We are a radio-control brand that sells ready-built sport models and spares, made for us under contract. We need a digital metal-gear micro servo under our own label: it reads a receiver's pulse and holds a horn at the matching angle.

1. Volume: 50,000 a year.
2. Fit: it drops into a frame opening of 23.2 x 12.4 mm and is held by two 2 mm screws at 28.8 mm centres. At most 19 mm may hang below the frame's top face. At most 33 mm overall height, output included.
3. Horns: our existing ones have a 20-tooth micro spline, 4.9 mm over the teeth and 4.35 mm at the roots, and a 2 mm self-tapping screw.
4. Travel: 180 degrees for pulses of 1000 to 2000 µs. The horn must not be forced more than 10 degrees past either end.
5. At 6 V: 0.45 N m at stall, and 375 degrees a second unloaded.
6. Load: it holds 1.5 kg on a 10 mm horn arm for long spells, and stands 45 N sideways on the output's tip during a stall.
7. Supply: 4.2 to 6.0 V from the receiver, about 0.3 A running, never above 1 A.
8. Mass: at most 18 g with its lead.
9. Lead: at least 220 mm, for three 0.64 mm square pins at 2.54 mm pitch.
10. Environment: -15 to +60 °C, with dry dust. No water rating.
11. Repair: crash damage should stay in a cheap piece that our repair desk can swap without soldering.
12. Cost: at most USD 7 ex works.
13. Maker: a contract maker of small moulded and machined mechanisms. Its finest gear hob is module 0.3, and it can't grind very small bores.

The designer's answer:

## What the loads ask of a 12 mm wide body

The frame opening sets the body at 22.8 x 12 mm, which leaves 0.2 mm a side. Three cases size the inside:

- **Stall:** 0.45 N m at the output.
- **Stall with side load:** 45 N more at the spline's tip.
- **Holding:** 1.5 kg x 9.81 x 10 mm = 0.15 N m, a third of stall.

375 degrees a second is 62.5 rpm. The 1 A limit and the small room for a motor mean a fast, weak motor and a high reduction.

## Three axes in one line

| Question | Chosen | Alternative, and why it loses |
|---|---|---|
| Motor | Upright, at the end away from the output | Lying down, it needs a crossed-axis gear at the finest stage |
| Middle gears | Alternating between one pin and the output axis | The largest wheel is 9.64 mm in a 10.1 mm room. An axis off the centre line would push a wheel into the wall |
| Stages | Four | With the last stage at 3.1:1, two others must give 9.6:1 each. On 5.7 mm centres a 10-tooth pinion then has module 0.11 and is 1.1 mm across, with no wall left round a 1 mm pin |
| Output's lower support | The potentiometer's shaft | A second ball bearing costs more, and the shaft has to be there anyway |
| Middle case | Aluminium | A nylon wall of about 1.5 mm adds 1.5 mm / (0.3 W/mK x 220 mm²) = 23 K/W |

The output and motor stand 5.4 mm either side of the middle, with the gear pin between them, 5.7 mm from the output and 5.1 mm from the motor.

## From 2.3 mN m to 0.45 N m

| Stage | Teeth | Module | Wheel width | Tooth force at stall |
|---|---|---|---|---|
| 1 | 10:58 | 0.15 | 0.5 mm | 3 N |
| 2 | 10:47 | 0.2 | 0.7 mm | 11 N |
| 3 | 13:44 | 0.2 | 1.3 mm | 36 N |
| 4 | 9:28 | 0.3 | 4.8 mm | 104 N |

Each force is the wheel's torque over its rolling radius; for the last, 0.45 N m / 4.31 mm. The ratio is 287:1.

The motor is a brushed 10 x 8 x 12 mm type with rare-earth magnets, 2.3 mN m and 0.9 A at stall. With 6% lost in lead and bridge and a train efficiency of 0.73, it gives 2.3 x 0.94 x 287 x 0.73 = 453 mN m. That efficiency is an estimate and needs a PTFE grease with friction of 0.12 or less. Full speed asks 62.5 x 287 = 17,900 rpm of a motor that runs at 19,000 unloaded.

Stage 3 has 13 pinion teeth because this pinion runs on the 1.5 mm shaft. Ten teeth would leave about 0.05 mm of steel round the bore.

## The gear that is meant to break

Four gears are steel and the output gear is glass-filled nylon. In a crash its teeth should go first, and it is one cheap moulding that also carries the spline and stop lug. To help it at stall, the last mesh has 25 degree teeth. The steel pinion gives up thickness: its teeth are 0.41 mm thick at the reference circle, the nylon ones 0.65 mm. I estimate 91 MPa at the nylon roots at stall, against about 110 for conditioned material.

The lug meets posts in the top cover 5 degrees past each end of travel. It pushes with 0.45 N m / 4.8 mm = 94 N on 1.7 mm², or 55 MPa. The cover slips over the bearing, so the posts must leave that room; the lug rises 1.6 mm above the teeth to keep its 1.7 mm².

## Holding the output upright

A 5 x 9 x 2.5 mm ball bearing sits close under the spline, above the stop lug. The lower end stands on the potentiometer's hardened shaft, which runs in the gear deck. The tooth force is 104 / cos 28° = 118 N. With the side load in line, the bearing carries 45 x 17.7/12.6 + 118 x 7.1/12.6 = 130 N. Catalogues give this size a static rating of about 168 N. A 5 x 8 x 2 mm one could sit 1.7 mm lower, inside the lug, and bring the spline down with it, but would carry 142 N there against about 120 N, and might dent. The shaft pays for the height: it bends to an estimated 900 MPa in the worst direction, against 800 with the lower bearing. So it must be hardened, to about 50 HRC, where 420 steel yields near 1300 MPa.

The potentiometer stands on two ribs of the middle case. A push on the horn therefore goes into aluminium and leaves the second gear its 0.15 mm float.

## Heat

Holding takes about 0.3 A through 6.7 ohm, or 0.6 W. At 10 W/m²K the aluminium's 920 mm² alone would rise by 65 K, and the whole outside of about 2,400 mm², covers included, by 25 K. The truth lies between, so in 60 °C air the case reaches 85 to 125 °C. Before release that must be set against the limits of winding, magnets, adhesive and board parts, and holding at 60 °C needs a test. After one second of stall the controller must cut the drive to a third, which brings the heat back to this level.

## Pieces and how they are made

| Piece | Material | Process | What it asks of the shape |
|---|---|---|---|
| Middle case | 6063-T6 | Extruded, sawn, milled, anodised | One void, with open screw ports |
| Covers, gear deck | PA6-GF30 | Injection moulded | Straight pull, with draft on the covers' outsides; two deck seats reamed |
| Output gear | PA6-GF30 | Injection moulded | Cored hub, crush ribs at the fits |
| Three compound gears | 42CrMo4 | Metal injection moulded, reamed, hardened | Wheel and pinion in one piece |
| Motor pinion | 42CrMo4 | Metal injection moulded, reamed, left soft | Thin rim that gives in the press |
| Control board | FR4 | Etched, placed, reflowed | All parts beside the motor |
| Insulator | PET | Die cut | Flat film |
| Motor, potentiometer, bearing, pin, screws, lead | – | Bought | – |

Three of the four stages are finer than the maker's finest hob, so the metal gears are moulded. The compound gears' bores can't be ground after hardening, so they are reamed first and held to 0/+0.02 mm.

An extrusion has no floor. The moulded deck supplies one and puts the seats of pin, shaft and motor in a single piece, so one jig sets both centre distances.

## Board and lead

The board lies under the motor. Its parts stand beneath the potentiometer, where 7.8 mm is free. Two motor tags and three potentiometer pins pass straight through it, so neither needs wires. The board carries a controller, a 1.8 A H-bridge and a 3.3 V regulator, which aren't in the model yet. The lead leaves through a 1.2 mm deep notch, where a 0.25 mm rib squeezes it by a fifth.

## Assembly and repair

1. Glue the potentiometer under the deck, push in the pin, and glue the deck into the case while the potentiometer settles on its ribs.
2. Press the pinion on the motor, stick on the film, and glue the motor in from below.
3. Solder the lead to the board, then the board to tags and pins.
4. Add the three greased gears, then the output gear with its bearing.
5. Fit both covers and drive four 1.2 x 20 mm screws from below.

For a repair, the four screws come out and the top cover lifts off alone, since bearing and pin only slip into it. The output gear then pulls off its shaft together with the bearing, which is pressed over to the new gear or replaced.

## Check against the brief

| Need | Verdict |
|---|---|
| Metal gears | Met in part: the output gear is nylon, and the pack must say so. Do you accept that? A steel one would pass a crash on to the soldered sensor |
| Volume | Not shown: 50,000 a year suits moulds and an extrusion die, but their share of the price and the maker's output must be worked out |
| Frame and height | Met: 22.8 x 12 mm in an opening of 23.2 x 12.4 mm, screw seats at 28.8 mm centres, 17 mm of the 19 below the frame's face, 31.7 mm of the 33 overall |
| Horn spline and screw | Met: 20 teeth, 4.9 and 4.35 mm, and a 1.7 mm hole for the 2 mm screw |
| Travel | Stops met at 5 degrees past each end, where 10 are allowed; pulse response to be tested, as the control program is still to be written |
| 0.45 N m, 375 degrees a second | To be tested: depends on the grease, and no catalogue motor is matched yet |
| 1.5 kg held | To be tested for heat; the nylon teeth bear about 30 MPa, and their creep when warm must be worked out |
| 45 N sideways at stall | Met by the sums for a single load on bearing and shaft: the bearing carries 130 N against about 168 N static, and the shaft bears 900 MPa against a yield near 1300. Still to be worked out: the shaft's fatigue, and the nylon neck under the spline, which bears about 50 MPa before any notch effect |
| Supply | To be tested: 0.3 A running, the low end, where 4.2 V leaves the 3.3 V regulator 0.9 V, and 0.9 A at stall by the motor's rating. A reversal at full speed would put nearly 12 V across 6.7 ohm, about 1.7 A, so the control program, once written, must brake the motor through the bridge, off the supply, until it has all but stopped, and only then reverse. That costs a little response. At -15 °C the winding has about 14% less resistance and a stall could draw 0.9 / 0.86 = 1.05 A, over the limit, so the program must also hold the drive down in the cold, and that must be measured too |
| Mass | Met: 16.2 g with lead, against 18 g |
| Lead | Met: 250 mm against 220 mm, three sockets at 2.54 mm for 0.64 mm pins |
| -15 to +60 °C, dust | Missed for a stall at 60 °C until the output gear has a stronger plastic. To be tested: the joints are stepped only in places, with no gaskets, and the bearing is open. If dust gets in, the joints need gaskets and the bearing shields |
| Repair | Swap met: four screws, no soldering. To be tested: that a crash spares the bearing and the sensor shaft, which have little margin |
| USD 7 | Not costed; served by the single ball bearing, the one-void extrusion and straight-pull moulds |

The weakest spot is a stall at 60 °C, where the nylon teeth have next to no margin. If they strip in use, a running model is out of control. The output gear must be moulded in a plastic that stays stronger when hot, such as glass-filled PPA, at a higher price; the grade has to be chosen so that its teeth hold a stall at 60 °C, yet still break before the steel gears and the sensor shaft at -15 °C, when they are strongest. Both need a test. Stage 4 also has little tooth overlap once tolerances and load are counted, so smooth running needs a test.

The model that follows still has the PA6 output gear. Its plastic must be settled before any mould is ordered, and the control program, with its braking, must be written before a servo is sold.

design.py (build123d, millimetres) builds the pieces and their assembly, and ends with product, the parts list, where each made piece names the folder of its shop programs. Its other words: bodies: what moves as one, the first standing still; joins: how the copies of a body hold; joints: a tree, each at 0 in the pose drawn; couples: gears, screws, belts and cables; cables: drawn only; order: each copy with the way it comes from, and how far; show: about six seconds of the product at work; stands: false if it is held, hung or bolted down; mounted: what a wall, door or bench holds; yearly: how many are made in a year; spec: the ratings, loads, sizes and flows of such a product; drives: what moves each axis; tools: tool points with their payload; tolerances: datums, sizes and fits that matter, by piece. Part 1 of 2:

FILE: design.py
"""Digital micro servo, 22.8 x 12 mm class: aluminium middle case, four spur stages, one ball bearing."""
from collections import namedtuple
from math import acos, atan2, copysign, cos, degrees, hypot, pi, radians, sin, sqrt, tan

from build123d import *


# Case: x across, y along it toward the lead, z up from the floor
WIDTH, LENGTH, CORNER = 12, 22.8, 0.7
LOWER_JOINT, UPPER_JOINT, ROOF_Z, SHOULDER_Z, RING_Z, TIP_Z = 3.5, 17, 22, 27.3, 28.8, 31.7
DRAFT, EDGE = 1, 0.2
WALL, CASE_WALL = 0.8, 1
FIT = 0.05  # a side, at spigots and pockets
BAY_R = WIDTH / 2 - CASE_WALL
ROOM_R = BAY_R + FIT

# Gear train: 58/10 x 47/10 x 44/13 x 28/9 = 287 : 1. Gears 1 and 3 run on the pin, gear 2 runs free on the potentiometer's shaft
MOTOR_CENTRES, PIN_CENTRES = 5.1, 5.7
Stage = namedtuple("Stage", "module angle pinion wheel shift pinion_tip wheel_tip centres toward")  # the pinion's shift, and its way to the wheel
STAGES = [
    Stage(0.15, 20, 10, 58, 0.5, 1.92, 8.88, MOTOR_CENTRES, 90),
    Stage(0.2, 20, 10, 47, 0.5, 2.56, 9.64, PIN_CENTRES, 90),
    Stage(0.2, 20, 13, 44, 0.4, 3.14, 9.1, PIN_CENTRES, 270),
    Stage(0.3, 25, 9, 28, -0.15, 3.26, 9.3, PIN_CENTRES, 90),  # the steel pinion gives up thickness to the nylon teeth
]
BACKLASH, TIP_GAP = 0.015, 0.06  # taken off each tooth; between a tip and its mate's root
OUTPUT_Y = 5.4
PIN_Y = OUTPUT_Y - PIN_CENTRES
MOTOR_Y = PIN_Y - MOTOR_CENTRES
DECK_Z, THRUST, END_PLAY = 14.1, 0.15, 0.15  # the deck's underside; its two thrust bosses; each gear's float
DECK_FLOOR = DECK_Z + WALL
PIN_D, PIN_LENGTH = 1, 12  # hardened pin
SHAFT_D, SHAFT_FLAT, SHAFT_FLAT_Z, SHAFT_TOP = 1.5, 1.2, 21.5, 23.7  # potentiometer shaft
RUN, SLIP, PRESS = 0.03, 0.02, 0.015  # on the diameter; the motor's shaft and the pin are ground to h6
BORE_BAND, PIN_BAND, SOCKET_BAND, JOURNAL_BAND, SEAT_BAND = 0.02, 0.06, 0.065, 0.075, 0.085  # widths of the tolerances that set the gear centres
BREAK = 0.1  # chamfer on small edges
HUB_D = 2.2  # the second gear's hub and the thrust bosses
Gear = namedtuple("Gear", "z hub face length bore")  # underside, hub below the wheel, wheel's width, whole length, bore
GEARS = {1: Gear(DECK_FLOOR + THRUST, 0, 0.5, 2, PIN_D + RUN), 2: Gear(DECK_FLOOR + THRUST, 0.85, 0.7, 3.5, SHAFT_D + RUN)}
GEARS[3] = Gear(GEARS[1].z + GEARS[1].length, 0, 1.3, 6.5, PIN_D + RUN)  # it stands on the first; wheels that overlap are 0.35 or more apart
CEILING_Z = GEARS[3].z + GEARS[3].length + END_PLAY
MOTOR_PINION_LENGTH = 1.6

# Output gear and its bearing
OUTPUT_Z, OUTPUT_FACE = GEARS[2].z + GEARS[2].length + END_PLAY, 4.8
SPLINE_D, SPLINE_ROOT, SPLINE_TEETH, SPLINE_LAND, SPLINE_CHAMFER = 4.9, 4.35, 20, 0.14, (0.3, 0.45)  # 20-tooth micro horn spline
HORN_HOLE, HORN_MOUTH, HORN_DEPTH = 1.7, 2.1, 6.5  # for a 2 mm self-tapping horn screw; it also cores the hub
BEARING_BORE, BEARING_D, BEARING_WIDTH, BEARING_Z = 5, 9, 2.5, 25.3  # MR95, above the stop lug
INNER_RING_D, OUTER_RING_BORE = 5.8, 8
CRUSH, RIB_R, RIBS, RIB_LEAD = 0.05, 0.3, 12, 0.4  # crush ribs take up the moulding's scatter in the inner ring
SOCKET_RIB_R, SOCKET_RIB_X, SOCKET_RIB_ANGLE, SOCKET_RIB_LENGTH = 0.15, 0.3, 45, 1.2
CORING_D, CORING_R, CORINGS, CORING_DEPTH = 1.3, 2.3, 6, 3.9
GEAR_GATE_Y, GEAR_GATE_D = -3, 0.8  # under the teeth that mesh, so that the weld line falls in the lug
LUG_R, LUG_ANGLE, LUG_TOP, LUG_GAP, LUG_DRAFT = (4.1, 4.95), 39, 25.1, 0.12, 0.5  # it meets each stop on 1.7 mm2: 55 MPa at stall
LUG_FOOT_R, LUG_FOOT_TOP = 5.15, 21  # it stands further out below the tower
STOP_R, STOP_REACH = 4.8, 3  # the stop posts' inner face, and their backs from the output axis
TRAVEL, OVERTRAVEL = 90, 5  # each way; the lug stops it 5 deg past the commanded end

# Top cover
TOWER_R, LOBE_R, RING_R, TONGUE_R, BLEND = 5.7, 3.1, 5.05, 1.5, 0.5
COLLAR_HOLE = 5.2
GATE_Y, GATE_PIP, GATE_RING, GATE_DEPTH = 0.7, 0.6, 0.3, 0.25
TAB_SPAN, TAB_THICK, TAB_CENTRES, TAB_HOLE, TAB_SLOT, TAB_ROOT = 31.4, 1.4, 28.8, 2.8, 1.9, 0.4
GUSSET_X, GUSSET_THICK, GUSSET_TOP, GUSSET_TOE = 4.9, 1.6, 21.6, 15.3

# Case screws and bottom cover
SCREW_D, SCREW_LENGTH, SCREW_X, SCREW_Y = 1.2, 20, 4.45, 9.85
SCREW_HEAD_D, SCREW_HEAD_HEIGHT, SCREW_PITCH = 2.2, 0.55, 0.4
SCREW_HOLE, PORT_D, PILOT, PILOT_DEPTH, SCREW_THREAD = 1.3, 1.4, 1, 4.2, 5
SCREW_BOSS_R = 1.2
SCREWS = [(sx * SCREW_X, sy * SCREW_Y) for sx in (-1, 1) for sy in (-1, 1)]
RELIEF, RELIEF_DEPTH = 2.9, 0.6
RELIEF_R = RELIEF - (WIDTH / 2 - SCREW_X)  # concentric with the screw
SPIGOT_HEIGHT, SPIGOT_WIDTH, END_POST_X = 0.8, 1, (1.9, 3.5)
POST_GAP = 0.3  # between a side post and its notch in the board

# Middle case and gear deck
CASE_HEIGHT = UPPER_JOINT - LOWER_JOINT
SADDLE_Y, LEDGE, SLIT = -1.2, 4.6, 0.9  # end of the motor's saddles; screw ports' faces from the output axis; their openings
DECK_RIM = UPPER_JOINT + SPIGOT_HEIGHT
REBATE_DEPTH, REBATE_R = UPPER_JOINT - DECK_Z, 1.1
DECK_WALL_Y, DECK_NIB = -2.6, 2.3  # end of the wall round the motor; start of the two corner posts, from the output axis
JOURNAL_D, JOURNAL_DROP, POCKET_DEPTH, POCKET_GAP = 3.2, 1.2, 2.7, 4.2
DECK_GATE_Y, DECK_GATE_D = -9.4, 1.6
VOID_R, GLUE_LINE = 0.4, 0.1  # corners of the extrusion's void; room round the motor
PROP_X, PROP_Y, PROP_THICK, PROP_CUTTER = 3.2, 4.9, 1, 2  # the potentiometer stands on two ribs, which take a push on the horn

# Motor, potentiometer, board
MOTOR_D, MOTOR_FLATS, MOTOR_LENGTH, MOTOR_SHAFT = 10, 8, 12, 0.8
MOTOR_BOSS_D, MOTOR_BOSS, MOTOR_REAR_D, MOTOR_REAR, CAP_CHAMFER = 4, 0.6, 3, 0.4, 0.3
ARMATURE_D, ARMATURE_LENGTH, AIR_GAP, FRONT_WALL = 6, 7.5, 0.2, 1
TAG_X, TAG_WIDTH, TAG_THICK, TAG_LENGTH, TAG_HOLE = 3.1, 0.8, 0.2, 1.1, 1.1
MOTOR_Z = DECK_Z - MOTOR_LENGTH
REAMED_SEATS = [(OUTPUT_Y, -JOURNAL_DROP, SHAFT_D + RUN), (MOTOR_Y, 0, MOTOR_BOSS_D + SLIP)]  # in the deck: y, mouth, diameter
FILM = 0.1
POT_D, POT_HEIGHT, POT_KEY, POT_KEY_REACH = 8, 3, 4.6, 4.8
POT_Z = DECK_Z - JOURNAL_DROP - GLUE_LINE
PROP_Z = POT_Z - POT_HEIGHT
POT_PIN_D, POT_PIN_X, POT_PIN_PITCH, POT_HOLE = 0.4, 2.6, 1.3, 0.7
POT_PADS = [(POT_PIN_X, OUTPUT_Y + k * POT_PIN_PITCH) for k in (-1, 0, 1)]  # 3.3 V, wiper, ground
WIPER_D, WIPER_THICK = 5.6, 1
BOARD_THICK, BOARD_R, BOARD_ENDS, BOARD_HOLE = 0.8, 4.75, (-10, 8.9), 3.3
BOARD_TOP = MOTOR_Z - FILM
BOARD_Z = BOARD_TOP - BOARD_THICK
BOARD_NOTCH_X, BOARD_NOTCH_Y, BOARD_NOTCH_R = 4.05, (-1.5, 0.2), 0.5

# Lead and plug
CORE_D = 1.2
LEAD_HOLE = 0.75  # for a tinned 26 AWG conductor of 0.5
LEAD_PADS = [(1.5 * k, 7.7) for k in (-1, 0, 1)]  # signal, plus, ground
LEAD_NOTCH = (3 * CORE_D + 0.2, CORE_D)
GRIP_HEIGHT = 0.25  # a rib in the notch squeezes the lead by a fifth
PLUG_LENGTH, PLUG_THICK, PLUG_WIDTH, PLUG_PITCH = 13, 2.7, 7.9, 2.54  # universal 3-pin receiver plug, for 0.64 square pins
PLUG_NOSE, PLUG_CHAMFER, PLUG_WINDOW, PLUG_RECESS, PLUG_GROOVE = 8.6, 0.7, (2.9, 7.8), 0.35, 1
CAVITY, PIN_ENTRY, CONTACT_LENGTH, CONTACT_X = 1.7, 1, 9.5, 2.6
PLUG_AT, PLUG_ANGLE = (-33.9, 5.5, 0), 106
FAN_X, FAN_Y, FAN_PITCH = -5, -0.7, 1.6  # where the cores part behind the plug
LEAD_WAY = [  # middle core: x, y, z, and the ribbon's roll from flat to on edge
    (0, 14.8, 3, 16), (-1.4, 17.2, 3.7, 31), (-3.9, 18, 4.5, 49), (-6.7, 17, 5.2, 63), (-9.8, 14.8, 5.9, 68), (-13.8, 11.8, 6.3, 68),
    (-17.3, 8.8, 6.1, 68), (-20.4, 5.3, 5.2, 78), (-24.4, 3.6, 3.9, 86), (-28.6, 5.5, 2.8, 90), (-32.4, 12, 2, 90),
    (-32.6, 17, 1.9, 90), (-29.8, 23.4, 2.1, 90), (-25.2, 28, 2.6, 90), (-19.5, 29.4, 2.8, 90), (-14.4, 26.9, 2.6, 90),
    (-12.4, 20.5, 2.1, 90), (-12.6, 11.9, 1.8, 90), (-13.4, 2, 1.8, 90), (-15.2, -5.4, 1.8, 90), (-21.5, -9.4, 1.8, 100),
    (-28.8, -6.2, 2, 102), (-35.4, 3.5, 2.8, 100), (-39.5, 14.1, 2.4, 95), (-38.6, 21.4, 2, 90), (-33.6, 28.1, 1.8, 90),
    (-25.4, 29.8, 1.8, 90), (-16.8, 31.5, 1.8, 90), (-11.7, 29, 1.8, 90), (-10.9, 20.5, 1.9, 90), (-11.2, 11.3, 2.6, 90),
    (-11.9, 4, 4.4, 90), (-13.9, -2.1, 5.5, 90), (-18, -7.3, 5.3, 90), (-23.6, -7.6, 3.9, 90), (-29, -4, 3.5, 90),
]

UP = (Align.CENTER, Align.CENTER, Align.MIN)
DOWN = (Align.CENTER, Align.CENTER, Align.MAX)


def level(z):
    return Plane.XY.offset(z)


def lean(height):
    return height * tan(radians(DRAFT))


def polar(r, angle):
    return r * cos(angle), r * sin(angle)


def involute(angle):
    return tan(angle) - angle


def toothed(stage, teeth, shift, tip, mate_tip, first):
    """Involute spur teeth with full round roots; the first one points `first` degrees from +x."""
    alpha, step = radians(stage.angle), 2 * pi / teeth
    base_r, tip_r, root_r = stage.module * teeth / 2 * cos(alpha), tip / 2, stage.centres - mate_tip / 2 - TIP_GAP
    thick = stage.module * (pi / 2 + 2 * shift * tan(alpha)) - BACKLASH

    def half(r):
        return thick / (stage.module * teeth) + involute(alpha) - involute(acos(min(base_r / r, 1)))

    # The root's round runs into the flank at foot_r: on a radial line below the base circle, or else on the involute
    gap = step / 2 - half(base_r)
    foot_r = root_r * cos(gap) / (1 - sin(gap))
    if foot_r > base_r:
        root_round = 0
        for _ in range(20):
            root_round = base_r * (step / 2 - half(root_r + root_round))
        foot_r = hypot(base_r, sqrt((root_r + root_round) ** 2 - base_r**2) - root_round)
    start_r = max(foot_r, base_r)
    flank = [start_r + (tip_r - start_r) * share for share in (0, 0.1, 0.3, 0.65, 1)]
    with BuildSketch() as outline:
        with BuildLine():
            for k in range(teeth):
                mid = radians(first) + k * step
                for side in (-1, 1):
                    if foot_r < start_r:
                        Line(*[polar(r, mid + side * half(r)) for r in (foot_r, start_r)])
                    for arc in (flank[:3], flank[2:]):
                        ThreePointArc(*[polar(r, mid + side * half(r)) for r in arc])
                ThreePointArc(*[polar(tip_r, mid + side * half(tip_r)) for side in (-1, 0, 1)])
                ThreePointArc(polar(foot_r, mid + half(foot_r)), polar(root_r, mid + step / 2), polar(foot_r, mid + step - half(foot_r)))
        make_face()
    return outline.sketch


def pinion_teeth(stage):
    return toothed(stage, stage.pinion, stage.shift, stage.pinion_tip, stage.wheel_tip, stage.toward)


def wheel_teeth(stage):
    """Shifted to span the stage's centres, with a gap toward the pinion."""
    alpha, count = radians(stage.angle), stage.pinion + stage.wheel
    working = acos(stage.module * count / 2 * cos(alpha) / stage.centres)
    shift = (involute(working) - involute(alpha)) * count / (2 * tan(alpha)) - stage.shift
    return toothed(stage, stage.wheel, shift, stage.wheel_tip, stage.pinion_tip, stage.toward + 180 + 180 / stage.wheel)


def stadium(r):
    """Round ends, concentric with the output and the motor."""
    with BuildSketch() as outline:
        SlotCenterToCenter(2 * OUTPUT_Y, 2 * r, rotation=90)
    return outline.sketch


def corners(r):
    """The four corners of the case, out to r from their screws."""
    with BuildSketch() as blocks:
        for x, y in SCREWS:
            with Locations((x + copysign(RELIEF, x), y + copysign(RELIEF, y))):
                RectangleRounded(2 * (RELIEF + r), 2 * (RELIEF + r), r)
    return blocks.sketch


def inside(grow=0):
    with BuildSketch() as outline:
        Rectangle(2 * (ROOM_R + grow), 2 * (OUTPUT_Y + ROOM_R + grow))
    return outline.sketch


def cover_room():
    """The room in either cover, between its four screw bosses."""
    walls, bosses = inside(), corners(SCREW_BOSS_R)
    with BuildSketch() as outline:
        add(walls)
        add(bosses, mode=Mode.SUBTRACT)
        fillet(outline.vertices().filter_by(lambda v: abs(v.X) > ROOM_R - FIT or abs(v.Y) > OUTPUT_Y + ROOM_R - FIT), VOID_R)
    return outline.sketch


def keyhole(big, small, blend):
    """A round on the output axis with a lobe over the gear pin."""
    with BuildSketch() as outline:
        with Locations((0, OUTPUT_Y)):
            Circle(big)
        with Locations((0, (OUTPUT_Y + PIN_Y) / 2)):
            SlotCenterToCenter(OUTPUT_Y - PIN_Y, 2 * small, rotation=90)
        waist = OUTPUT_Y - sqrt(big**2 - small**2)
        fillet(outline.vertices().filter_by(lambda v: abs(v.Y - waist) < 0.01), blend)
    return outline.sketch


def motor_section(grow=0):
    with BuildSketch() as outline:
        Circle(MOTOR_D / 2 + grow)
        Rectangle(MOTOR_FLATS + 2 * grow, 2 * MOTOR_D, mode=Mode.INTERSECT)
    return outline.sketch


def shaft_section(play=0):
    """The potentiometer shaft's D."""
    with BuildSketch() as outline:
        Circle((SHAFT_D + play) / 2)
        with Locations((0, SHAFT_FLAT - SHAFT_D / 2 + play)):
            Rectangle(2 * SHAFT_D, SHAFT_D, align=(Align.CENTER, Align.MIN), mode=Mode.SUBTRACT)
    return outline.sketch


def sector(inner, outer, angle):
    """Part of a ring, centred on +y."""
    ends = [radians(90 + side * angle / 2) for side in (-1, 0, 1)]
    with BuildSketch() as outline:
        with BuildLine():
            for r in (inner, outer):
                ThreePointArc(*[polar(r, a) for a in ends])
            for a in ends[::2]:
                Line(polar(inner, a), polar(outer, a))
        make_face()
    return outline.sketch


def screw_port(x, y):
    """At a case screw, with its x axis pointing at the nearer end's centre."""
    centre = OUTPUT_Y if y > 0 else MOTOR_Y
    return Location((x, y), degrees(atan2(centre - y, -x)))


def case_void():
    """The extrusion's one void: motor pocket, sensor bay with its two ribs, and four open screw ports."""
    with BuildSketch() as void:
        with Locations((0, SADDLE_Y)):
            RectangleRounded(2 * BAY_R, LENGTH / 2 - CASE_WALL - SADDLE_Y, VOID_R, align=(Align.CENTER, Align.MIN))
        for x, y in SCREWS:
            if y > 0:
                with Locations(screw_port(x, y) * Pos(hypot(x, y - OUTPUT_Y) - LEDGE, 0)):
                    Rectangle(BAY_R, 2 * BAY_R, align=(Align.MAX, Align.CENTER), mode=Mode.SUBTRACT)
        with Locations(*[(side * BAY_R, PROP_Y) for side in (-1, 1)]):
            RectangleRounded(2 * (BAY_R - PROP_X), PROP_THICK, VOID_R, mode=Mode.SUBTRACT)
        with Locations((0, MOTOR_Y)):
            add(motor_section(GLUE_LINE))
            Rectangle(MOTOR_FLATS + 2 * GLUE_LINE, MOTOR_D / 2, align=(Align.CENTER, Align.MIN))
        with Locations(*[screw_port(x, y) for x, y in SCREWS]):
            Circle(PORT_D / 2)
            Rectangle(2 * CASE_WALL, SLIT, align=(Align.MIN, Align.CENTER))
    return void.sketch


def gussets():
    """The two ribs on the lead-end tab, with a radius all along the root between them."""
    rise, heel, inner = GUSSET_TOP - UPPER_JOINT, LENGTH / 2 - CORNER, GUSSET_X - GUSSET_THICK / 2
    with BuildPart() as ribs:
        with BuildSketch(level(TAB_THICK)):
            with Locations((-GUSSET_X, heel), (GUSSET_X, heel)):
                Rectangle(GUSSET_THICK, GUSSET_TOE - heel, align=(Align.CENTER, Align.MIN))
        extrude(amount=rise - TAB_THICK, taper=DRAFT)
        with BuildSketch(Plane.XZ.offset(-heel)):
            for side in (-1, 1):
                with Locations((side * (inner + lean(2 * TAB_ROOT)), TAB_THICK)):
                    Rectangle(2 * TAB_ROOT, TAB_ROOT, align=(Align.CENTER, Align.MIN))
                    with Locations((-side * TAB_ROOT, TAB_ROOT)):
                        Circle(TAB_ROOT, mode=Mode.SUBTRACT)
        extrude(amount=heel - GUSSET_TOE)
        with BuildSketch(Plane.YZ):
            with Locations((LENGTH / 2 - lean(TAB_THICK + 2 * TAB_ROOT), TAB_THICK)):
                Rectangle(2 * TAB_ROOT, TAB_ROOT, align=(Align.CENTER, Align.MIN))
                with Locations((TAB_ROOT, TAB_ROOT)):
                    Circle(TAB_ROOT, mode=Mode.SUBTRACT)
        extrude(amount=GUSSET_X, both=True)
        with BuildSketch(Plane.YZ):
            Polygon((GUSSET_TOE, TAB_THICK), (GUSSET_TOE, rise), (LENGTH / 2 - lean(rise), rise), align=None)
        extrude(amount=WIDTH / 2, both=True, mode=Mode.SUBTRACT)
    return ribs.part


def drafted(outline, z0, z1, edge=0):
    """A drafted step from z0 to z1, with its far edge rounded."""
    with BuildPart() as step:
        with BuildSketch(level(z0)):
            add(outline)
        extrude(amount=z1 - z0)
        draft(step.faces().filter_by(Plane.XY, reverse=True), level(z0), DRAFT if z1 > z0 else -DRAFT)
        if edge:
            fillet(step.edges().group_by(Axis.Z)[-1 if z1 > z0 else 0], edge)
    return step.part


def stop_prism(outline, z0, z1):
    """Lug, track and stop posts share one draft from the output gear's underside, so that they meet over their whole height. z is the product's."""
    with BuildPart() as prism:
        with BuildSketch(level(z0)):
            add(outline)
        extrude(amount=z1 - z0)
        draft(prism.faces().filter_by(Plane.XY, reverse=True), level(OUTPUT_Z), LUG_DRAFT)
    return prism.part


def cover_hollow():
    """The top cover's whole hollow; z is the product's. Two posts run down from the tower's wall, just clear of the output teeth, and the lug's track ends on them."""
    gear_room = drafted(cover_room(), UPPER_JOINT, ROOF_Z - WALL, EDGE)
    tower = stop_prism(keyhole(STOP_R, LOBE_R - WALL, BLEND + WALL), OUTPUT_Z, CEILING_Z)
    track = [stop_prism(sector(BEARING_D / 2 - EDGE, r + LUG_GAP, 2 * (TRAVEL + OVERTRAVEL) + LUG_ANGLE), UPPER_JOINT, top)
             for r, top in ((LUG_R[1], LUG_TOP + END_PLAY), (LUG_FOOT_R, ROOF_Z - WALL))]
    with BuildPart() as hollow:
        add(gear_room)
        with Locations((0, OUTPUT_Y, OUTPUT_Z)):
            Box(WIDTH, STOP_REACH, OUTPUT_FACE, align=(Align.CENTER, Align.MAX, Align.MIN), mode=Mode.SUBTRACT)
        add(tower)
        with Locations((0, OUTPUT_Y)):
            add(track)
    return hollow.part


def gate_recess(pip):
    """The ring that is sunk round a pin gate."""
    with BuildPart() as recess:
        with BuildSketch():
            Circle(pip / 2 + GATE_RING)
            Circle(pip / 2, mode=Mode.SUBTRACT)
        extrude(amount=GATE_DEPTH)
    return recess.part


def case_outline(length=LENGTH):
    with BuildSketch() as outline:
        RectangleRounded(WIDTH, length, CORNER)
    return outline.sketch


def make_top_cover():
    roof, shoulder, ring = ROOF_Z - UPPER_JOINT, SHOULDER_Z - UPPER_JOINT, RING_Z - UPPER_JOINT
    seat_foot, seat_top = CEILING_Z - UPPER_JOINT, BEARING_Z + BEARING_WIDTH + END_PLAY - UPPER_JOINT
    track_top, seat_r = LUG_TOP + END_PLAY - UPPER_JOINT, (BEARING_D + RUN) / 2
    body, tabs = drafted(case_outline(), 0, roof, EDGE), drafted(case_outline(TAB_SPAN), 0, TAB_THICK)
    grow = lean(shoulder - roof + WALL)
    tower = drafted(keyhole(TOWER_R + grow, LOBE_R + grow, BLEND), roof - WALL, shoulder, EDGE)
    crown = drafted(keyhole(RING_R + lean(ring - shoulder), TONGUE_R + lean(ring - shoulder), BLEND), shoulder, ring, EDGE)
    room, ribs, dimple = cover_hollow(), gussets(), gate_recess(GATE_PIP)
    with BuildPart() as cover:
        add(body)
        add(tabs)
        with PolarLocations(0, 2):
            add(ribs)
        add(tower)
        add(crown)
        # Mounting seats, open to the tips
        with BuildSketch():
            with PolarLocations(TAB_CENTRES / 2, 2, start_angle=90):
                Circle(TAB_HOLE / 2)
                Rectangle(TAB_HOLE, TAB_SLOT, align=(Align.MIN, Align.CENTER))
        extrude(amount=TAB_THICK + TAB_ROOT, mode=Mode.SUBTRACT)
        # Gear room, tower, and the stop lug's track
        with Locations((0, 0, -UPPER_JOINT)):
            add(room, mode=Mode.SUBTRACT)
        # Slip seat of the bearing with its lead-ins, relief for the inner ring, hole for the spline
        with Locations((0, OUTPUT_Y, seat_foot)):
            Cylinder(seat_r, seat_top - seat_foot, align=UP, mode=Mode.SUBTRACT)
            Cone(seat_r + BREAK, seat_r - BREAK, RIB_LEAD, align=UP, mode=Mode.SUBTRACT)
            Cylinder(OUTER_RING_BORE / 2, seat_top + BREAK - seat_foot, align=UP, mode=Mode.SUBTRACT)
            Cylinder(COLLAR_HOLE / 2, ring, align=UP, mode=Mode.SUBTRACT)
        with Locations((0, OUTPUT_Y, track_top)):
            Cone(seat_r + FIT, seat_r - FIT, 2 * BREAK, align=UP, mode=Mode.SUBTRACT)
        # Upper seat of the gear pin
        with Locations((0, PIN_Y, seat_foot)):
            Cylinder(PIN_D / 2, DECK_Z + PIN_LENGTH + END_PLAY - CEILING_Z, align=UP, mode=Mode.SUBTRACT)
            Cone(PIN_D / 2 + EDGE, PIN_D / 2 - BREAK, 2 * EDGE, align=UP, mode=Mode.SUBTRACT)
        # Pilot holes of the case screws
        with Locations(*SCREWS):
            Cylinder(PILOT / 2, PILOT_DEPTH, align=UP, mode=Mode.SUBTRACT)
            Cone(SCREW_HOLE / 2, PILOT / 2, SCREW_PITCH, align=UP, mode=Mode.SUBTRACT)
        # Recess round the pin gate
        with Locations((0, GATE_Y, ring - GATE_DEPTH)):
            add(dimple, mode=Mode.SUBTRACT)
    return cover.part


def make_middle_case():
    outline, void = case_outline(), case_void()
    with BuildPart() as case:
        with BuildSketch():
            add(outline)
            add(void, mode=Mode.SUBTRACT)
        extrude(amount=CASE_HEIGHT)
        # Rebate for the gear deck
        with BuildSketch(level(CASE_HEIGHT)):
            RectangleRounded(2 * ROOM_R, 2 * (OUTPUT_Y + ROOM_R), REBATE_R)
        extrude(amount=-REBATE_DEPTH, mode=Mode.SUBTRACT)
        # The two ribs, cut down to the potentiometer's back
        with BuildSketch(level(PROP_Z - LOWER_JOINT)):
            with Locations(*[(side * (ROOM_R - PROP_CUTTER / 2), PROP_Y) for side in (-1, 1)]):
                SlotCenterToCenter(PROP_THICK, PROP_CUTTER, rotation=90)
        extrude(amount=DECK_Z - PROP_Z, mode=Mode.SUBTRACT)
    return case.part


def make_bottom_cover():
    body = drafted(case_outline(), LOWER_JOINT, 0, EDGE)
    room = drafted(cover_room(), LOWER_JOINT, WALL, EDGE)
    reliefs, pads, walls, motor = corners(RELIEF_R), corners(RELIEF_R + WALL), inside(EDGE), motor_section(GLUE_LINE + FIT)
    with BuildSketch() as posts:
        with Locations(*[(side * (BOARD_NOTCH_X + POST_GAP + CASE_WALL / 2), SADDLE_Y + FIT + SPIGOT_WIDTH / 2) for side in (-1, 1)]):
            Rectangle(CASE_WALL, SPIGOT_WIDTH)
        with Locations(*[(side * sum(END_POST_X) / 2, BOARD_ENDS[1] + EDGE) for side in (-1, 1)]):
            Rectangle(END_POST_X[1] - END_POST_X[0], 2 * CASE_WALL, align=(Align.CENTER, Align.MIN))
        add(walls, mode=Mode.INTERSECT)
    entry = offset(case_void(), -FIT, kind=Kind.INTERSECTION) - corners(hypot(SCREW_X, SCREW_Y - OUTPUT_Y) - LEDGE)
    with BuildPart() as cover:
        add(body)
        add(room, mode=Mode.SUBTRACT)
        # Room for the motor's brush cap
        with BuildSketch(level(BOARD_TOP)):
            with Locations((0, MOTOR_Y)):
                add(motor)
        extrude(amount=LOWER_JOINT, mode=Mode.SUBTRACT)
        # Pads over the reliefs, just under the board
        with BuildSketch(level(RELIEF_DEPTH)):
            add(pads)
            add(walls, mode=Mode.INTERSECT)
        extrude(amount=BOARD_Z - GLUE_LINE - RELIEF_DEPTH)
        # Four posts that end as spigots in the middle case
        with BuildSketch(level(RELIEF_DEPTH)):
            add(posts.sketch)
        extrude(amount=LOWER_JOINT - RELIEF_DEPTH)
        with BuildSketch(level(LOWER_JOINT)):
            add(posts.sketch)
            add(entry, mode=Mode.INTERSECT)
        extrude(amount=SPIGOT_HEIGHT)
        chamfer(cover.edges().group_by(Axis.Z)[-1], EDGE)
        # Reliefs for the screw heads, and their holes
        extrude(reliefs, amount=RELIEF_DEPTH, dir=(0, 0, 1), mode=Mode.SUBTRACT)
        with Locations(*SCREWS):
            Cylinder(SCREW_HOLE / 2, LOWER_JOINT, align=UP, mode=Mode.SUBTRACT)
        # Notch for the lead, with a round rib that pinches it against the middle case
        with BuildSketch(Plane.YZ):
            with Locations((LENGTH / 2 - CASE_WALL / 2, LOWER_JOINT - LEAD_NOTCH[1])):
                Rectangle(2 * CASE_WALL, LEAD_NOTCH[1], align=(Align.CENTER, Align.MIN))
                Circle(GRIP_HEIGHT, mode=Mode.SUBTRACT)
        extrude(amount=LEAD_NOTCH[0] / 2, both=True, mode=Mode.SUBTRACT)
    return cover.part


def make_gear_deck(stock=0):
    """stock: what the moulding leaves on the diameter of the two seats that are reamed."""
    flush, rim, thrust = UPPER_JOINT - DECK_Z, DECK_RIM - DECK_Z, WALL + THRUST
    notches, tray = corners(PORT_D / 2 + BREAK), stadium(BAY_R - WALL)
    spigot, far_ports = offset(cover_room(), -FIT), [screw_port(x, y) for x, y in SCREWS if y > 0]
    with BuildSketch() as plate:
        RectangleRounded(2 * BAY_R, 2 * (OUTPUT_Y + BAY_R), REBATE_R)
        add(notches, mode=Mode.SUBTRACT)
    with BuildSketch() as walls:
        with Locations((0, DECK_WALL_Y)):
            Rectangle(WIDTH, LENGTH, align=(Align.CENTER, Align.MAX))
        with Locations(*[(side * (DECK_NIB + WIDTH / 2), OUTPUT_Y + DECK_NIB) for side in (-1, 1)]):
            Rectangle(WIDTH, WIDTH, align=(Align.CENTER, Align.MIN))
        add(plate.sketch, mode=Mode.INTERSECT)
        add(tray, mode=Mode.SUBTRACT)
        with Locations((0, OUTPUT_Y)):
            Circle(STAGES[1].wheel_tip / 2 + EDGE, mode=Mode.SUBTRACT)
    with BuildPart() as deck:
        extrude(plate.sketch, amount=WALL)
        chamfer(deck.edges().group_by(Axis.Z)[0], BREAK)
        # A wall round the motor's end and a post in each far corner, whose tips centre the top cover
        with BuildSketch(level(WALL)):
            add(walls.sketch)
        extrude(amount=flush - WALL)
        with BuildSketch(level(flush)):
            add(walls.sketch)
            add(spigot, mode=Mode.INTERSECT)
            with Locations(*far_ports):
                Rectangle(POT_D, 2 * SLIT, mode=Mode.SUBTRACT)
        extrude(amount=SPIGOT_HEIGHT)
        chamfer(deck.edges().group_by(Axis.Z)[-1], EDGE)
        # Post under the pin gate
        with Locations((0, DECK_GATE_Y, WALL)):
            Cylinder(DECK_GATE_D / 2, rim - WALL, align=UP)
        # Thrust bosses; under them the journal's boss, and a rib from it on whose end the gear pin stands
        with Locations((0, PIN_Y, WALL), (0, OUTPUT_Y, WALL)):
            Cylinder(HUB_D / 2, THRUST, align=UP)
        with BuildSketch():
            with Locations((0, OUTPUT_Y)):
                Circle(JOURNAL_D / 2)
                Rectangle(PIN_D + 2 * EDGE, PIN_CENTRES - GLUE_LINE, align=(Align.CENTER, Align.MAX))
        extrude(amount=-JOURNAL_DROP)
        # Keyed pocket of the potentiometer, open at the screw ports
        with BuildSketch():
            with Locations((0, OUTPUT_Y)):
                Circle(POT_D / 2 + FIT + WALL)
                Circle(POT_D / 2 + FIT, mode=Mode.SUBTRACT)
                Rectangle(POT_KEY + 2 * FIT, POT_D, align=(Align.CENTER, Align.MAX), mode=Mode.SUBTRACT)
            with Locations(*far_ports):
                Rectangle(POT_D, POCKET_GAP, mode=Mode.SUBTRACT)
        extrude(amount=-POCKET_DEPTH)
        with Locations((0, OUTPUT_Y, -POCKET_DEPTH)):
            Cone(POT_D / 2 + FIT + EDGE, POT_D / 2, EDGE + FIT, align=UP, mode=Mode.SUBTRACT)
        # Journal of the potentiometer's shaft, seat of the motor's boss, seat of the gear pin
        for y, z, d in REAMED_SEATS:
            with Locations((0, y, z)):
                Cylinder((d - stock) / 2, thrust - z, align=UP, mode=Mode.SUBTRACT)
                Cone(d / 2 + EDGE, d / 2 - 2 * EDGE, 3 * EDGE, align=UP, mode=Mode.SUBTRACT)
        with Locations((0, PIN_Y, thrust)):
            Cylinder(PIN_D / 2, thrust, align=DOWN, mode=Mode.SUBTRACT)
            Cone(PIN_D / 2 - BREAK, PIN_D / 2 + BREAK, 2 * BREAK, align=DOWN, mode=Mode.SUBTRACT)
    return deck.part


def make_output_gear():
    seat, tip = BEARING_Z - OUTPUT_Z, TIP_Z - OUTPUT_Z
    spline_foot, (inward, down) = RING_Z - EDGE - OUTPUT_Z, SPLINE_CHAMFER
    teeth, blank, dimple = wheel_teeth(STAGES[3]), sector(CORING_R, LUG_R[0] + EDGE, LUG_ANGLE), gate_recess(GEAR_GATE_D)
    lug = [stop_prism(sector(LUG_R[0], r, LUG_ANGLE), OUTPUT_Z, top) for r, top in ((LUG_R[1], LUG_TOP), (LUG_FOOT_R, LUG_FOOT_TOP))]
    socket, floor, mouth = shaft_section(SLIP), SHAFT_TOP - OUTPUT_Z, SHAFT_FLAT_Z + EDGE - OUTPUT_Z
    step, land = 2 * pi / SPLINE_TEETH, SPLINE_LAND / SPLINE_D
    serration = [polar(d / 2, k * step + a) for k in range(SPLINE_TEETH) for d, a in ((SPLINE_D, -land), (SPLINE_D, land), (SPLINE_ROOT, step / 2 - land), (SPLINE_ROOT, step / 2 + land))]
    with BuildPart() as gear:
        # Spline with its chamfered tip
        with BuildSketch(level(spline_foot)):
            Polygon(*serration, align=None)
        extrude(amount=tip - spline_foot)
        with BuildSketch(Plane.XZ):
            Polygon((SPLINE_D / 2 - inward, tip), (SPLINE_D / 2 + inward, tip - 2 * down), (SPLINE_D / 2 + inward, tip), align=None)
        revolve(axis=Axis.Z, mode=Mode.SUBTRACT)
        # Ribbed journal and shoulder of the bearing
        crest, land_top = BEARING_BORE / 2 + CRUSH, seat + BEARING_WIDTH
        with BuildSketch(level(seat)):
            Circle((BEARING_BORE - RUN) / 2)
            with PolarLocations(crest - RIB_R, RIBS):
                Circle(RIB_R)
        extrude(amount=spline_foot - seat)
        with BuildSketch(Plane.XZ):
            Polygon((crest + CRUSH, land_top - RIB_LEAD), (crest + CRUSH, spline_foot), (SPLINE_D / 2 + RUN / 3, spline_foot), align=None)
        revolve(axis=Axis.Z, mode=Mode.SUBTRACT)
        Cylinder(INNER_RING_D / 2, seat, align=UP)
        # Teeth, and the stop lug on a plain sector
        extrude(teeth, amount=OUTPUT_FACE, dir=(0, 0, 1))
        extrude(blank, amount=OUTPUT_FACE, dir=(0, 0, 1))
        with Locations((0, 0, -OUTPUT_Z)):
            add(lug)
        # Coring between six spokes, and the gate's recess
        with PolarLocations(CORING_R, CORINGS):
            Cone(CORING_D / 2, CORING_D / 2 - lean(CORING_DEPTH), CORING_DEPTH, align=UP, mode=Mode.SUBTRACT)
        with Locations((0, GEAR_GATE_Y)):
            add(dimple, mode=Mode.SUBTRACT)
        # D socket: it slips on until its floor stands on the shaft's tip, and four short ribs, two on the flat and two opposite, crush to leave no play
        Cylinder((SHAFT_D + SLIP) / 2, mouth, align=UP, mode=Mode.SUBTRACT)
        Cone(SHAFT_D / 2 + BREAK, SHAFT_D / 2, BREAK, align=UP, mode=Mode.SUBTRACT)
        with BuildSketch(level(mouth)):
            add(socket)
        extrude(amount=floor - mouth, mode=Mode.SUBTRACT)
        with Locations(*[(side * SOCKET_RIB_X, SHAFT_FLAT - SHAFT_D / 2 - CRUSH + SOCKET_RIB_R, floor) for side in (-1, 1)]):
            Cylinder(SOCKET_RIB_R, SOCKET_RIB_LENGTH, align=DOWN)
        with Locations(*[(*polar(SHAFT_D / 2 - CRUSH + SOCKET_RIB_R, radians(270 + side * SOCKET_RIB_ANGLE)), floor) for side in (-1, 1)]):
            Cylinder(SOCKET_RIB_R, SOCKET_RIB_LENGTH, align=DOWN)
        # Hole for the horn screw
        with Locations((0, 0, tip)):
            Cone(HORN_HOLE / 2 - lean(HORN_DEPTH), HORN_HOLE / 2, HORN_DEPTH, align=DOWN, mode=Mode.SUBTRACT)
            Cone(HORN_HOLE / 2 - BREAK, HORN_MOUTH / 2, EDGE + BREAK, align=DOWN, mode=Mode.SUBTRACT)
    return gear.part


def compound_gear(n):
    # Wheel and pinion are one steel moulding; such teeth are usually hobbed, but the finest hob is module 0.3
    size, wheel, pinion = GEARS[n], wheel_teeth(STAGES[n - 1]), pinion_teeth(STAGES[n])
    with BuildPart() as gear:
        with BuildSketch(level(size.hub)):
            add(wheel)
        extrude(amount=size.face)
        with BuildSketch(level(size.hub + size.face)):
            add(pinion)
        extrude(amount=size.length - size.hub - size.face)
        if size.hub:
            Cylinder(HUB_D / 2, size.hub, align=UP)
        Cylinder(size.bore / 2, size.length, align=UP, mode=Mode.SUBTRACT)
        Cone(size.bore / 2 + BREAK, size.bore / 2, BREAK, align=UP, mode=Mode.SUBTRACT)
    return gear.part


def make_first_gear():
    return compound_gear(1)


def make_second_gear():
    return compound_gear(2)


def make_third_gear():
    return compound_gear(3)


def make_motor_pinion():
    # Moulded in steel, like the other gears
    teeth, bore = pinion_teeth(STAGES[0]), MOTOR_SHAFT - PRESS
    with BuildPart() as gear:
        extrude(teeth, amount=MOTOR_PINION_LENGTH, dir=(0, 0, 1))
        Cylinder(bore / 2, MOTOR_PINION_LENGTH, align=UP, mode=Mode.SUBTRACT)
        Cone(bore / 2 + BREAK, bore / 2, BREAK, align=UP, mode=Mode.SUBTRACT)
    return gear.part


def make_gear_pin():
    with BuildPart() as pin:
        Cylinder(PIN_D / 2, PIN_LENGTH, align=UP)
        chamfer(pin.edges().filter_by(GeomType.CIRCLE), BREAK)
    return pin.part


def bearing_ring(outer, inner):
    with BuildPart() as ring:
        Cylinder(outer / 2, BEARING_WIDTH, align=UP)
        Cylinder(inner / 2, BEARING_WIDTH, align=UP, mode=Mode.SUBTRACT)
    return ring.part


def make_bearing_inner_ring():
    return bearing_ring(INNER_RING_D, BEARING_BORE)


def make_bearing_outer_ring():
    with BuildPart() as ring:
        add(bearing_ring(BEARING_D, OUTER_RING_BORE))
        with BuildSketch(level(BREAK)):
            Circle(OUTER_RING_BORE / 2)
            Circle((INNER_RING_D + RUN) / 2, mode=Mode.SUBTRACT)
        extrude(amount=BEARING_WIDTH - 2 * BREAK)
    return ring.part


def make_motor_stator():
    """Can, magnets and brush cap; the origin is the middle of its rear face."""
    section = motor_section()
    with BuildPart() as can:
        extrude(section, amount=MOTOR_LENGTH)
        fillet(can.edges().group_by(Axis.Z)[-1], 2 * EDGE)
        chamfer(can.edges().group_by(Axis.Z)[0], CAP_CHAMFER)
        Cylinder(MOTOR_BOSS_D / 2, MOTOR_LENGTH + MOTOR_BOSS, align=UP)
        Cylinder(MOTOR_REAR_D / 2, MOTOR_REAR, align=DOWN)
        with GridLocations(2 * TAG_X, 0, 2, 1):
            Box(TAG_THICK, TAG_WIDTH, TAG_LENGTH, align=DOWN)
        with Locations((0, 0, MOTOR_LENGTH - FRONT_WALL)):
            Cylinder(ARMATURE_D / 2 + AIR_GAP, ARMATURE_LENGTH + 2 * AIR_GAP, align=DOWN, mode=Mode.SUBTRACT)
        Cylinder((MOTOR_SHAFT + RUN) / 2, MOTOR_LENGTH + MOTOR_BOSS, align=UP, mode=Mode.SUBTRACT)
    return can.part


def make_motor_rotor():
    with BuildPart() as rotor:
        with Locations((0, 0, END_PLAY)):
            Cylinder(MOTOR_SHAFT / 2, DECK_FLOOR + MOTOR_PINION_LENGTH - MOTOR_Z - END_PLAY, align=UP)
        chamfer(rotor.edges().filter_by(GeomType.CIRCLE), BREAK)
        with Locations((0, 0, MOTOR_LENGTH - FRONT_WALL - AIR_GAP)):
            Cylinder(ARMATURE_D / 2, ARMATURE_LENGTH, align=DOWN)
    return rotor.part


def make_insulator():
    section = motor_section(-CAP_CHAMFER)
    with BuildPart() as film:
        with BuildSketch():
            add(section)
            Circle(MOTOR_REAR_D / 2 + EDGE, mode=Mode.SUBTRACT)
            with GridLocations(2 * (TAG_X + TAG_HOLE / 2), 0, 2, 1):
                SlotCenterToCenter(TAG_HOLE, TAG_WIDTH + 2 * EDGE, mode=Mode.SUBTRACT)
        extrude(amount=FILM)
    return film.part


def make_potentiometer():
    """Body and three long board pins; the origin is the middle of its mounting face."""
    with BuildPart() as pot:
        with BuildSketch():
            Circle(POT_D / 2)
            Rectangle(POT_KEY, POT_KEY_REACH, align=(Align.CENTER, Align.MAX))
        extrude(amount=-POT_HEIGHT)
        with Locations(*[(x, y - OUTPUT_Y, -POT_HEIGHT) for x, y in POT_PADS]):
            Cylinder(POT_PIN_D / 2, PROP_Z - MOTOR_Z + TAG_LENGTH, align=DOWN)
        chamfer(pot.edges().group_by(Axis.Z)[0], BREAK)
        # The wiper's disc is the shaft's thrust collar
        with Locations((0, 0, -(POT_HEIGHT + WIPER_THICK) / 2)):
            Cylinder(WIPER_D / 2 + EDGE, WIPER_THICK + RUN, align=UP, mode=Mode.SUBTRACT)
            Cylinder((SHAFT_D + GLUE_LINE) / 2, POT_HEIGHT, align=UP, mode=Mode.SUBTRACT)
    return pot.part


def make_potentiometer_shaft():
    """With its wiper disc. It runs in the deck, as the output's lower journal and the second gear's axle."""
    flatted = shaft_section()
    with BuildPart() as shaft:
        with Locations((0, 0, -POT_HEIGHT / 2)):
            Cylinder(WIPER_D / 2, WIPER_THICK)
            Cylinder(SHAFT_D / 2, SHAFT_FLAT_Z - POT_Z + POT_HEIGHT / 2, align=UP)
        extrude(flatted, amount=SHAFT_TOP - POT_Z, dir=(0, 0, 1))
        chamfer(shaft.edges().group_by(Axis.Z)[-1], BREAK)
    return shaft.part


def board_outline():
    round_ends = stadium(BOARD_R)
    low, high = BOARD_NOTCH_Y
    with BuildSketch() as outline:
        add(round_ends)
        with Locations((0, sum(BOARD_ENDS) / 2)):
            Rectangle(WIDTH, BOARD_ENDS[1] - BOARD_ENDS[0], mode=Mode.INTERSECT)
        with Locations(*[(side * (BOARD_NOTCH_X + 1), (low + high) / 2) for side in (-1, 1)]):
            RectangleRounded(2, high - low, BOARD_NOTCH_R, mode=Mode.SUBTRACT)
    return outline.sketch


def make_control_board():
    outline = board_outline()
    with BuildPart() as board:
        with BuildSketch():
            add(outline)
            with Locations((0, MOTOR_Y)):
                Circle(BOARD_HOLE / 2, mode=Mode.SUBTRACT)
            with Locations((-TAG_X, MOTOR_Y), (TAG_X, MOTOR_Y)):
                Circle(TAG_HOLE / 2, mode=Mode.SUBTRACT)
            with Locations(*LEAD_PADS):
                Circle(LEAD_HOLE / 2, mode=Mode.SUBTRACT)
            with Locations(*POT_PADS):
                Circle(POT_HOLE / 2, mode=Mode.SUBTRACT)
        extrude(amount=BOARD_THICK)
    return board.part


def make_case_screw():
    with BuildPart() as screw:
        Cylinder(SCREW_HEAD_D / 2, SCREW_HEAD_HEIGHT, align=UP)
        fillet(screw.edges().group_by(Axis.Z)[-1], SCREW_HEAD_HEIGHT / 2)
        Cylinder(SCREW_D / 2, SCREW_LENGTH, align=DOWN)
        chamfer(screw.edges().group_by(Axis.Z)[0], EDGE)
        with Locations((0, 0, SCREW_HEAD_HEIGHT)):
            for turn in (0, 90):
                Box(SCREW_D, SCREW_D / 4, 2 * EDGE, rotation=(0, 0, turn), align=DOWN, mode=Mode.SUBTRACT)
    return screw.part


SOCKET_Z = [PLUG_WIDTH / 2 + k * PLUG_PITCH for k in (1, 0, -1)]  # signal, plus, ground


def make_plug_housing():
    """On edge, along x from the wire end; two chamfers on the nose polarise it."""
    start, end = PLUG_WINDOW
    with BuildPart() as plug:
        Box(PLUG_LENGTH, PLUG_THICK, PLUG_WIDTH, align=(Align.MIN, Align.CENTER, Align.MIN))
        with BuildSketch(Plane.YZ.offset(PLUG_LENGTH)):
            with Locations((PLUG_THICK / 2, 0), (PLUG_THICK / 2, PLUG_WIDTH)):
                RegularPolygon(PLUG_CHAMFER, 4)
        extrude(amount=-PLUG_NOSE, mode=Mode.SUBTRACT)
        with Locations((start, -PLUG_THICK / 2, 0)):
            Box(end - start, PLUG_RECESS, PLUG_WIDTH, align=Align.MIN, mode=Mode.SUBTRACT)
        # V groove over the latches
        with BuildSketch():
            with Locations((end - PLUG_GROOVE, -PLUG_THICK / 2)):
                RegularPolygon(PLUG_GROOVE, 4)
        extrude(amount=PLUG_WIDTH, mode=Mode.SUBTRACT)
        with Locations(*[(0, 0, z) for z in SOCKET_Z]):
            Box(CONTACT_X + CONTACT_LENGTH, CAVITY, CAVITY, align=(Align.MIN, Align.CENTER, Align.CENTER), mode=Mode.SUBTRACT)
            Box(PLUG_LENGTH, PIN_ENTRY, PIN_ENTRY, align=(Align.MIN, Align.CENTER, Align.CENTER), mode=Mode.SUBTRACT)
            # Windows of the contacts' latches
            with Locations((end, -PLUG_THICK / 2, 0)):
                Box(CAVITY, PLUG_THICK, CAVITY, align=(Align.MAX, Align.CENTER, Align.CENTER), mode=Mode.SUBTRACT)
    return plug.part


def make_plug_contact():
    along = (Align.MIN, Align.CENTER, Align.CENTER)
    with BuildPart() as contact:
        Box(CONTACT_LENGTH, CAVITY, CAVITY, align=along)
        Box(CONTACT_LENGTH, CAVITY - 2 * EDGE, CAVITY - 2 * EDGE, align=along, mode=Mode.SUBTRACT)
    return contact.part


PLUG = Location(PLUG_AT, (0, 0, PLUG_ANGLE))


def core(k):
    """One core of the lead from its pad to its contact: 0 signal, 1 plus, 2 ground. It lies flat on the board; only its bare end is bent into the hole."""
    side = 1 - k
    notch_z = LOWER_JOINT - CORE_D / 2
    way = [Vector(-side * CORE_D, y, z) for y, z in ((LEAD_PADS[k][1], BOARD_TOP + CORE_D / 2), (LENGTH / 2 - CASE_WALL, notch_z), (LENGTH / 2, notch_z))]
    ends = [(PLUG * Pos(*p)).position for p in ((FAN_X, FAN_Y, PLUG_WIDTH / 2 + side * FAN_PITCH), (EDGE, 0, SOCKET_Z[k]), (CONTACT_X + CORE_D, 0, SOCKET_Z[k]))]
    spine = [Vector(0, LENGTH / 2, notch_z), *[Vector(*row[:3]) for row in LEAD_WAY], ends[0]]
    for before, here, after, row in zip(spine, spine[1:], spine[2:], LEAD_WAY):
        left, roll = Vector(0, 0, 1).cross(after - before).normalized(), radians(row[3])
        way.append(here + (left * cos(roll) + Vector(0, 0, sin(roll))) * side * CORE_D)
    way += ends
    headings = [(b - a).normalized() for a, b in zip(way, way[1:])]
    headings = [headings[0], *[(a + b).normalized() for a, b in zip(headings, headings[1:])], headings[-1]]
    headings[1] = headings[2] = Vector(0, 1, 0)
    headings[-2] = headings[-1]
    return [["case", list(p), list(h)] for p, h in zip(way, headings)]

if __name__ == "__main__":
    screw, contact = make_case_screw(), make_plug_contact()
    assembly = Compound(children=[
        Location((0, 0, LOWER_JOINT)) * make_middle_case(),  # Middle case-1
        Location((0, 0, UPPER_JOINT)) * make_top_cover(),  # Top cover-1
        Location((0, 0, 0)) * make_bottom_cover(),  # Bottom cover-1
        Location((0, 0, DECK_Z)) * make_gear_deck(),  # Gear deck-1
        *[Location((x, y, RELIEF_DEPTH), (180, 0, 0)) * screw for x, y in SCREWS],  # Case screw
        Location((0, MOTOR_Y, MOTOR_Z)) * make_motor_stator(),  # Motor stator-1
        Location((0, MOTOR_Y, MOTOR_Z)) * make_motor_rotor(),  # Motor rotor-1
        Location((0, MOTOR_Y, MOTOR_Z - FILM)) * make_insulator(),  # Insulator-1
        Location((0, MOTOR_Y, DECK_FLOOR)) * make_motor_pinion(),  # Motor pinion-1
        Location((0, PIN_Y, DECK_Z)) * make_gear_pin(),  # Gear pin-1
        Location((0, PIN_Y, GEARS[1].z)) * make_first_gear(),  # First gear-1
        Location((0, OUTPUT_Y, GEARS[2].z)) * make_second_gear(),  # Second gear-1
        Location((0, PIN_Y, GEARS[3].z)) * make_third_gear(),  # Third gear-1
        Location((0, OUTPUT_Y, OUTPUT_Z)) * make_output_gear(),  # Output gear-1
        Location((0, OUTPUT_Y, BEARING_Z)) * make_bearing_inner_ring(),  # Bearing inner ring-1
        Location((0, OUTPUT_Y, BEARING_Z)) * make_bearing_outer_ring(),  # Bearing outer ring-1
        Location((0, OUTPUT_Y, POT_Z)) * make_potentiometer(),  # Potentiometer-1
        Location((0, OUTPUT_Y, POT_Z)) * make_potentiometer_shaft(),  # Potentiometer shaft-1
        Location((0, 0, BOARD_Z)) * make_control_board(),  # Control board-1
        PLUG * make_plug_housing(),  # Plug housing-1
        *[PLUG * Pos(CONTACT_X, 0, z) * contact for z in SOCKET_Z],  # Plug contact
    ])

MOTOR = "brushed iron-core DC motor 10 x 8 x 12, rare-earth magnets, 6 V 0.9 A stall, 19000 rpm, 2.3 mN m stall"
POT = "servo potentiometer 5 kohm, 210 deg, 8 mm, board pins, long 1.5 mm D shaft hardened to 50 HRC"
BEARING = "open ball bearing MR95 5 x 9 x 2.5"
LEAD = "servo lead plug, 3 crimped sockets at 2.54 mm, 3 A"
BLACK, NYLON, GEAR_STEEL = "#28282a plastic", "PA6-GF30", "alloy steel 42CrMo4"
Z, BELOW = [0, 0, 1], [0, 0, -1]
STALL, HORN_REACH = 0.45, 10  # N m at 6 V, 4.6 kg cm; the arm of a short horn

product = {
    "name": "Digital micro servo",
    "yearly": 50000,
    "pieces": {
        "Middle case": {"folder": "middle_case", "material": "aluminium 6063-T6", "finish": "#6a2a72 anodised aluminium"},
        "Top cover": {"folder": "top_cover", "material": NYLON, "finish": BLACK},
        "Bottom cover": {"folder": "bottom_cover", "material": NYLON, "finish": BLACK},
        "Gear deck": {"folder": "gear_deck", "material": NYLON, "finish": BLACK},
        "Output gear": {"folder": "output_gear", "material": NYLON, "finish": "#161618 plastic"},
        "Motor pinion": {"folder": "motor_pinion", "material": GEAR_STEEL, "finish": "steel"},
        "First gear": {"folder": "first_gear", "material": GEAR_STEEL, "finish": "steel"},
        "Second gear": {"folder": "second_gear", "material": GEAR_STEEL, "finish": "steel"},
        "Third gear": {"folder": "third_gear", "material": GEAR_STEEL, "finish": "steel"},
        "Control board": {"folder": "control_board", "material": "FR4", "finish": "green plastic"},
        "Insulator": {"folder": "insulator", "material": "PET", "finish": "#d89a2b plastic"},
        "Motor stator": {"bought": MOTOR, "material": "steel", "finish": "zinc steel", "grams": 3},
        "Motor rotor": {"bought": MOTOR, "material": "steel", "finish": "copper", "grams": 1},
        "Potentiometer": {"bought": POT, "material": "PBT-GF30", "finish": "#3f8f4a plastic", "grams": 0.5},
        "Potentiometer shaft": {"bought": POT, "material": "stainless steel 420", "finish": "steel", "grams": 0.2},
        "Bearing inner ring": {"bought": BEARING, "material": "bearing steel 100Cr6", "finish": "steel", "grams": 0.15},
        "Bearing outer ring": {"bought": BEARING, "material": "bearing steel 100Cr6", "finish": "steel", "grams": 0.35},
        "Gear pin": {"bought": "hardened and ground dowel pin 1 x 12, h6, length 0/-0.2", "material": "bearing steel 100Cr6", "finish": "steel", "grams": 0.07},
        "Case screw": {"bought": "thread-forming pan head screw for plastics 1.2 x 20, cross recess", "material": "steel", "finish": "zinc steel", "grams": 0.19,
                       "threads": [{"male": True, "d": SCREW_D, "pitch": -SCREW_PITCH, "from": [0, 0, SCREW_THREAD - SCREW_LENGTH], "to": [0, 0, -SCREW_LENGTH]}]},
        "Plug housing": {"bought": LEAD, "material": "PA6", "finish": BLACK, "grams": 0.25},
        "Plug contact": {"bought": LEAD, "material": "phosphor bronze", "finish": "gold", "grams": 0.07},
    },
    "bodies": {
        "case": ["Middle case-1"],
        "output": ["Output gear-1", "Bearing inner ring-1", "Potentiometer shaft-1"],
        "third gear": ["Third gear-1"],
        "second gear": ["Second gear-1"],
        "first gear": ["First gear-1"],
        "rotor": ["Motor rotor-1", "Motor pinion-1"],
    },
    # The gear pin is a push fit in the deck and is shut in by the top cover. It and the bearing's outer ring slip into their seats there, so the cover lifts off alone.
    # The screws lock in the threads that they form.
    "joins": [
        ["Motor pinion-1", "Motor rotor-1", "press"],
        ["Gear deck-1", "Middle case-1", "glue"],
        ["Potentiometer-1", "Gear deck-1", "glue"],
        ["Potentiometer shaft-1", "Output gear-1", "press"],  # on four short ribs: fingers pull the gear off
        ["Bearing inner ring-1", "Output gear-1", "press"],
        ["Motor stator-1", "Middle case-1", "glue"],
        ["Insulator-1", "Motor stator-1", "glue"],
        ["Control board-1", "Motor stator-1", "solder"],
        ["Control board-1", "Potentiometer-1", "solder"],
    ],
    "joints": [
        {"name": "output", "type": "hinge", "on": "case", "moves": "output", "at": [0, OUTPUT_Y, BEARING_Z + BEARING_WIDTH / 2], "axis": Z, "range": [-TRAVEL, TRAVEL]},
        {"name": "third gear", "type": "hinge", "on": "case", "moves": "third gear", "at": [0, PIN_Y, GEARS[3].z + GEARS[3].length / 2], "axis": Z},
        # It runs free on the potentiometer's shaft, which turns with the output; its angle is counted from the case
        {"name": "second gear", "type": "hinge", "on": "case", "moves": "second gear", "at": [0, OUTPUT_Y, GEARS[2].z + GEARS[2].length / 2], "axis": Z},
        {"name": "first gear", "type": "hinge", "on": "case", "moves": "first gear", "at": [0, PIN_Y, GEARS[1].z + GEARS[1].length / 2], "axis": Z},
        {"name": "rotor", "type": "hinge", "on": "case", "moves": "rotor", "at": [0, MOTOR_Y, DECK_Z], "axis": Z},
    ],
    "couples": [
        {"follows": "third gear", "drive": "output", "ratio": -STAGES[3].wheel / STAGES[3].pinion, "between": ["Third gear-1", "Output gear-1"]},
        {"follows": "second gear", "drive": "third gear", "ratio": -STAGES[2].wheel / STAGES[2].pinion, "between": ["Second gear-1", "Third gear-1"]},
        {"follows": "first gear", "drive": "second gear", "ratio": -STAGES[1].wheel / STAGES[1].pinion, "between": ["First gear-1", "Second gear-1"]},
        {"follows": "rotor", "drive": "first gear", "ratio": -STAGES[0].wheel / STAGES[0].pinion, "between": ["Motor pinion-1", "First gear-1"]},
    ],
    # The motor's 2.3 mN m, less 6% lost in lead and bridge, gives the stall torque through 287 : 1 at 0.73; that needs a friction of 0.12 or less,
    # so teeth and bores take a synthetic PTFE grease. 0.16 s per 60 deg is 17900 rpm at the motor.
    # The nylon teeth bear 30 MPa at the lasting third of stall and 91 at stall, against 110 when conditioned: a crash breaks them first.
    # The hardened steel teeth bear 300 MPa at most, and the hardened potentiometer shaft 900 with stall and side load together.
    "drives": [{"joint": "output", "by": ["Motor stator-1", "Motor rotor-1"], "rated": STALL / 3, "peak": STALL, "speed": 375, "brake": False}],
    # The payload hangs on a short horn, which is sold loose; the tool point is put on the spline
    "tools": [{"on": "Output gear-1", "at": [0, OUTPUT_Y, TIP_Z], "payload_kg": 1.5}],
    # Rails: 4.2 to 6 V, 0.9 A at stall, from the receiver by the red and black cores to J1, the H-bridge U2 and the regulator U3.
    #        3.3 V, 5 mA, from U3 to the controller U1, the logic of U2 and the potentiometer.
    # Motor: U2 (DRV8837, 1.8 A), by its two tags, soldered into the board.
    # Potentiometer: the ADC of U1, by its three pins, soldered into the board. Command pulse: the white core, through R1 to U1.
    # It has no brake, fan or stop button: the host cuts the supply.
    # U1 keeps commands inside the travel, brakes the motor through U2 before it reverses and, after a second of stall, cuts the drive to a third to save the winding; its program is left out
    "cables": [{"d": CORE_D, "finish": colour, "through": core(k)} for k, colour in enumerate(("white plastic", "#a82a34 plastic", "black plastic"))],
    "order": [
        {"put": ["Middle case-1"]},
        {"group": "deck", "steps": [
            {"put": ["Gear deck-1"]},
            {"put": ["Potentiometer-1", "Potentiometer shaft-1"], "from": BELOW, "travel": 14},
            {"put": ["Gear pin-1"], "from": Z, "travel": 10}]},
        {"put": ["@deck"], "from": Z, "travel": 18},  # while the adhesive is wet, so that the potentiometer settles on the ribs
        {"group": "motor", "steps": [
            {"put": ["Motor stator-1", "Motor rotor-1"]},
            {"put": ["Motor pinion-1"], "from": Z, "travel": 5},
            {"put": ["Insulator-1"], "from": BELOW, "travel": 5}]},
        {"put": ["@motor"], "from": BELOW, "travel": 18},
        # The lead comes with its plug, and is soldered to the loose board; only the plug is a piece
        {"group": "board", "steps": [
            {"put": ["Control board-1"]},
            {"put": ["Plug housing-1", "Plug contact-1", "Plug contact-2", "Plug contact-3"], "from": Z, "travel": 10}]},
        {"put": ["@board"], "from": BELOW, "travel": 8},  # over two tags and three pins, which are soldered from the open side
        *[{"put": [f"{name} gear-1"], "from": Z, "travel": 14} for name in ("First", "Second", "Third")],  # greased
        {"group": "output", "steps": [
            {"put": ["Output gear-1"]},
            {"put": ["Bearing inner ring-1", "Bearing outer ring-1"], "from": Z, "travel": 8}]},
        {"put": ["@output"], "from": Z, "travel": 10},  # the shaft's flat puts the stop lug midway along the potentiometer's track
        {"put": ["Top cover-1"], "from": Z, "travel": 15},
        {"put": ["Bottom cover-1"], "from": BELOW, "travel": 8},
        {"put": [f"Case screw-{k + 1}" for k in range(len(SCREWS))], "from": BELOW, "travel": 22},
    ],
    "show": [
        {"move": {"output": TRAVEL}, "seconds": 1.2},
        {"move": {"output": -TRAVEL}, "seconds": 2},
        {"move": {"output": TRAVEL / 2}, "seconds": 1.4},
        {"move": {"output": -TRAVEL / 3}, "seconds": 0.8},
        {"move": {"output": 0}, "seconds": 0.6},
    ],
    "stands": False,
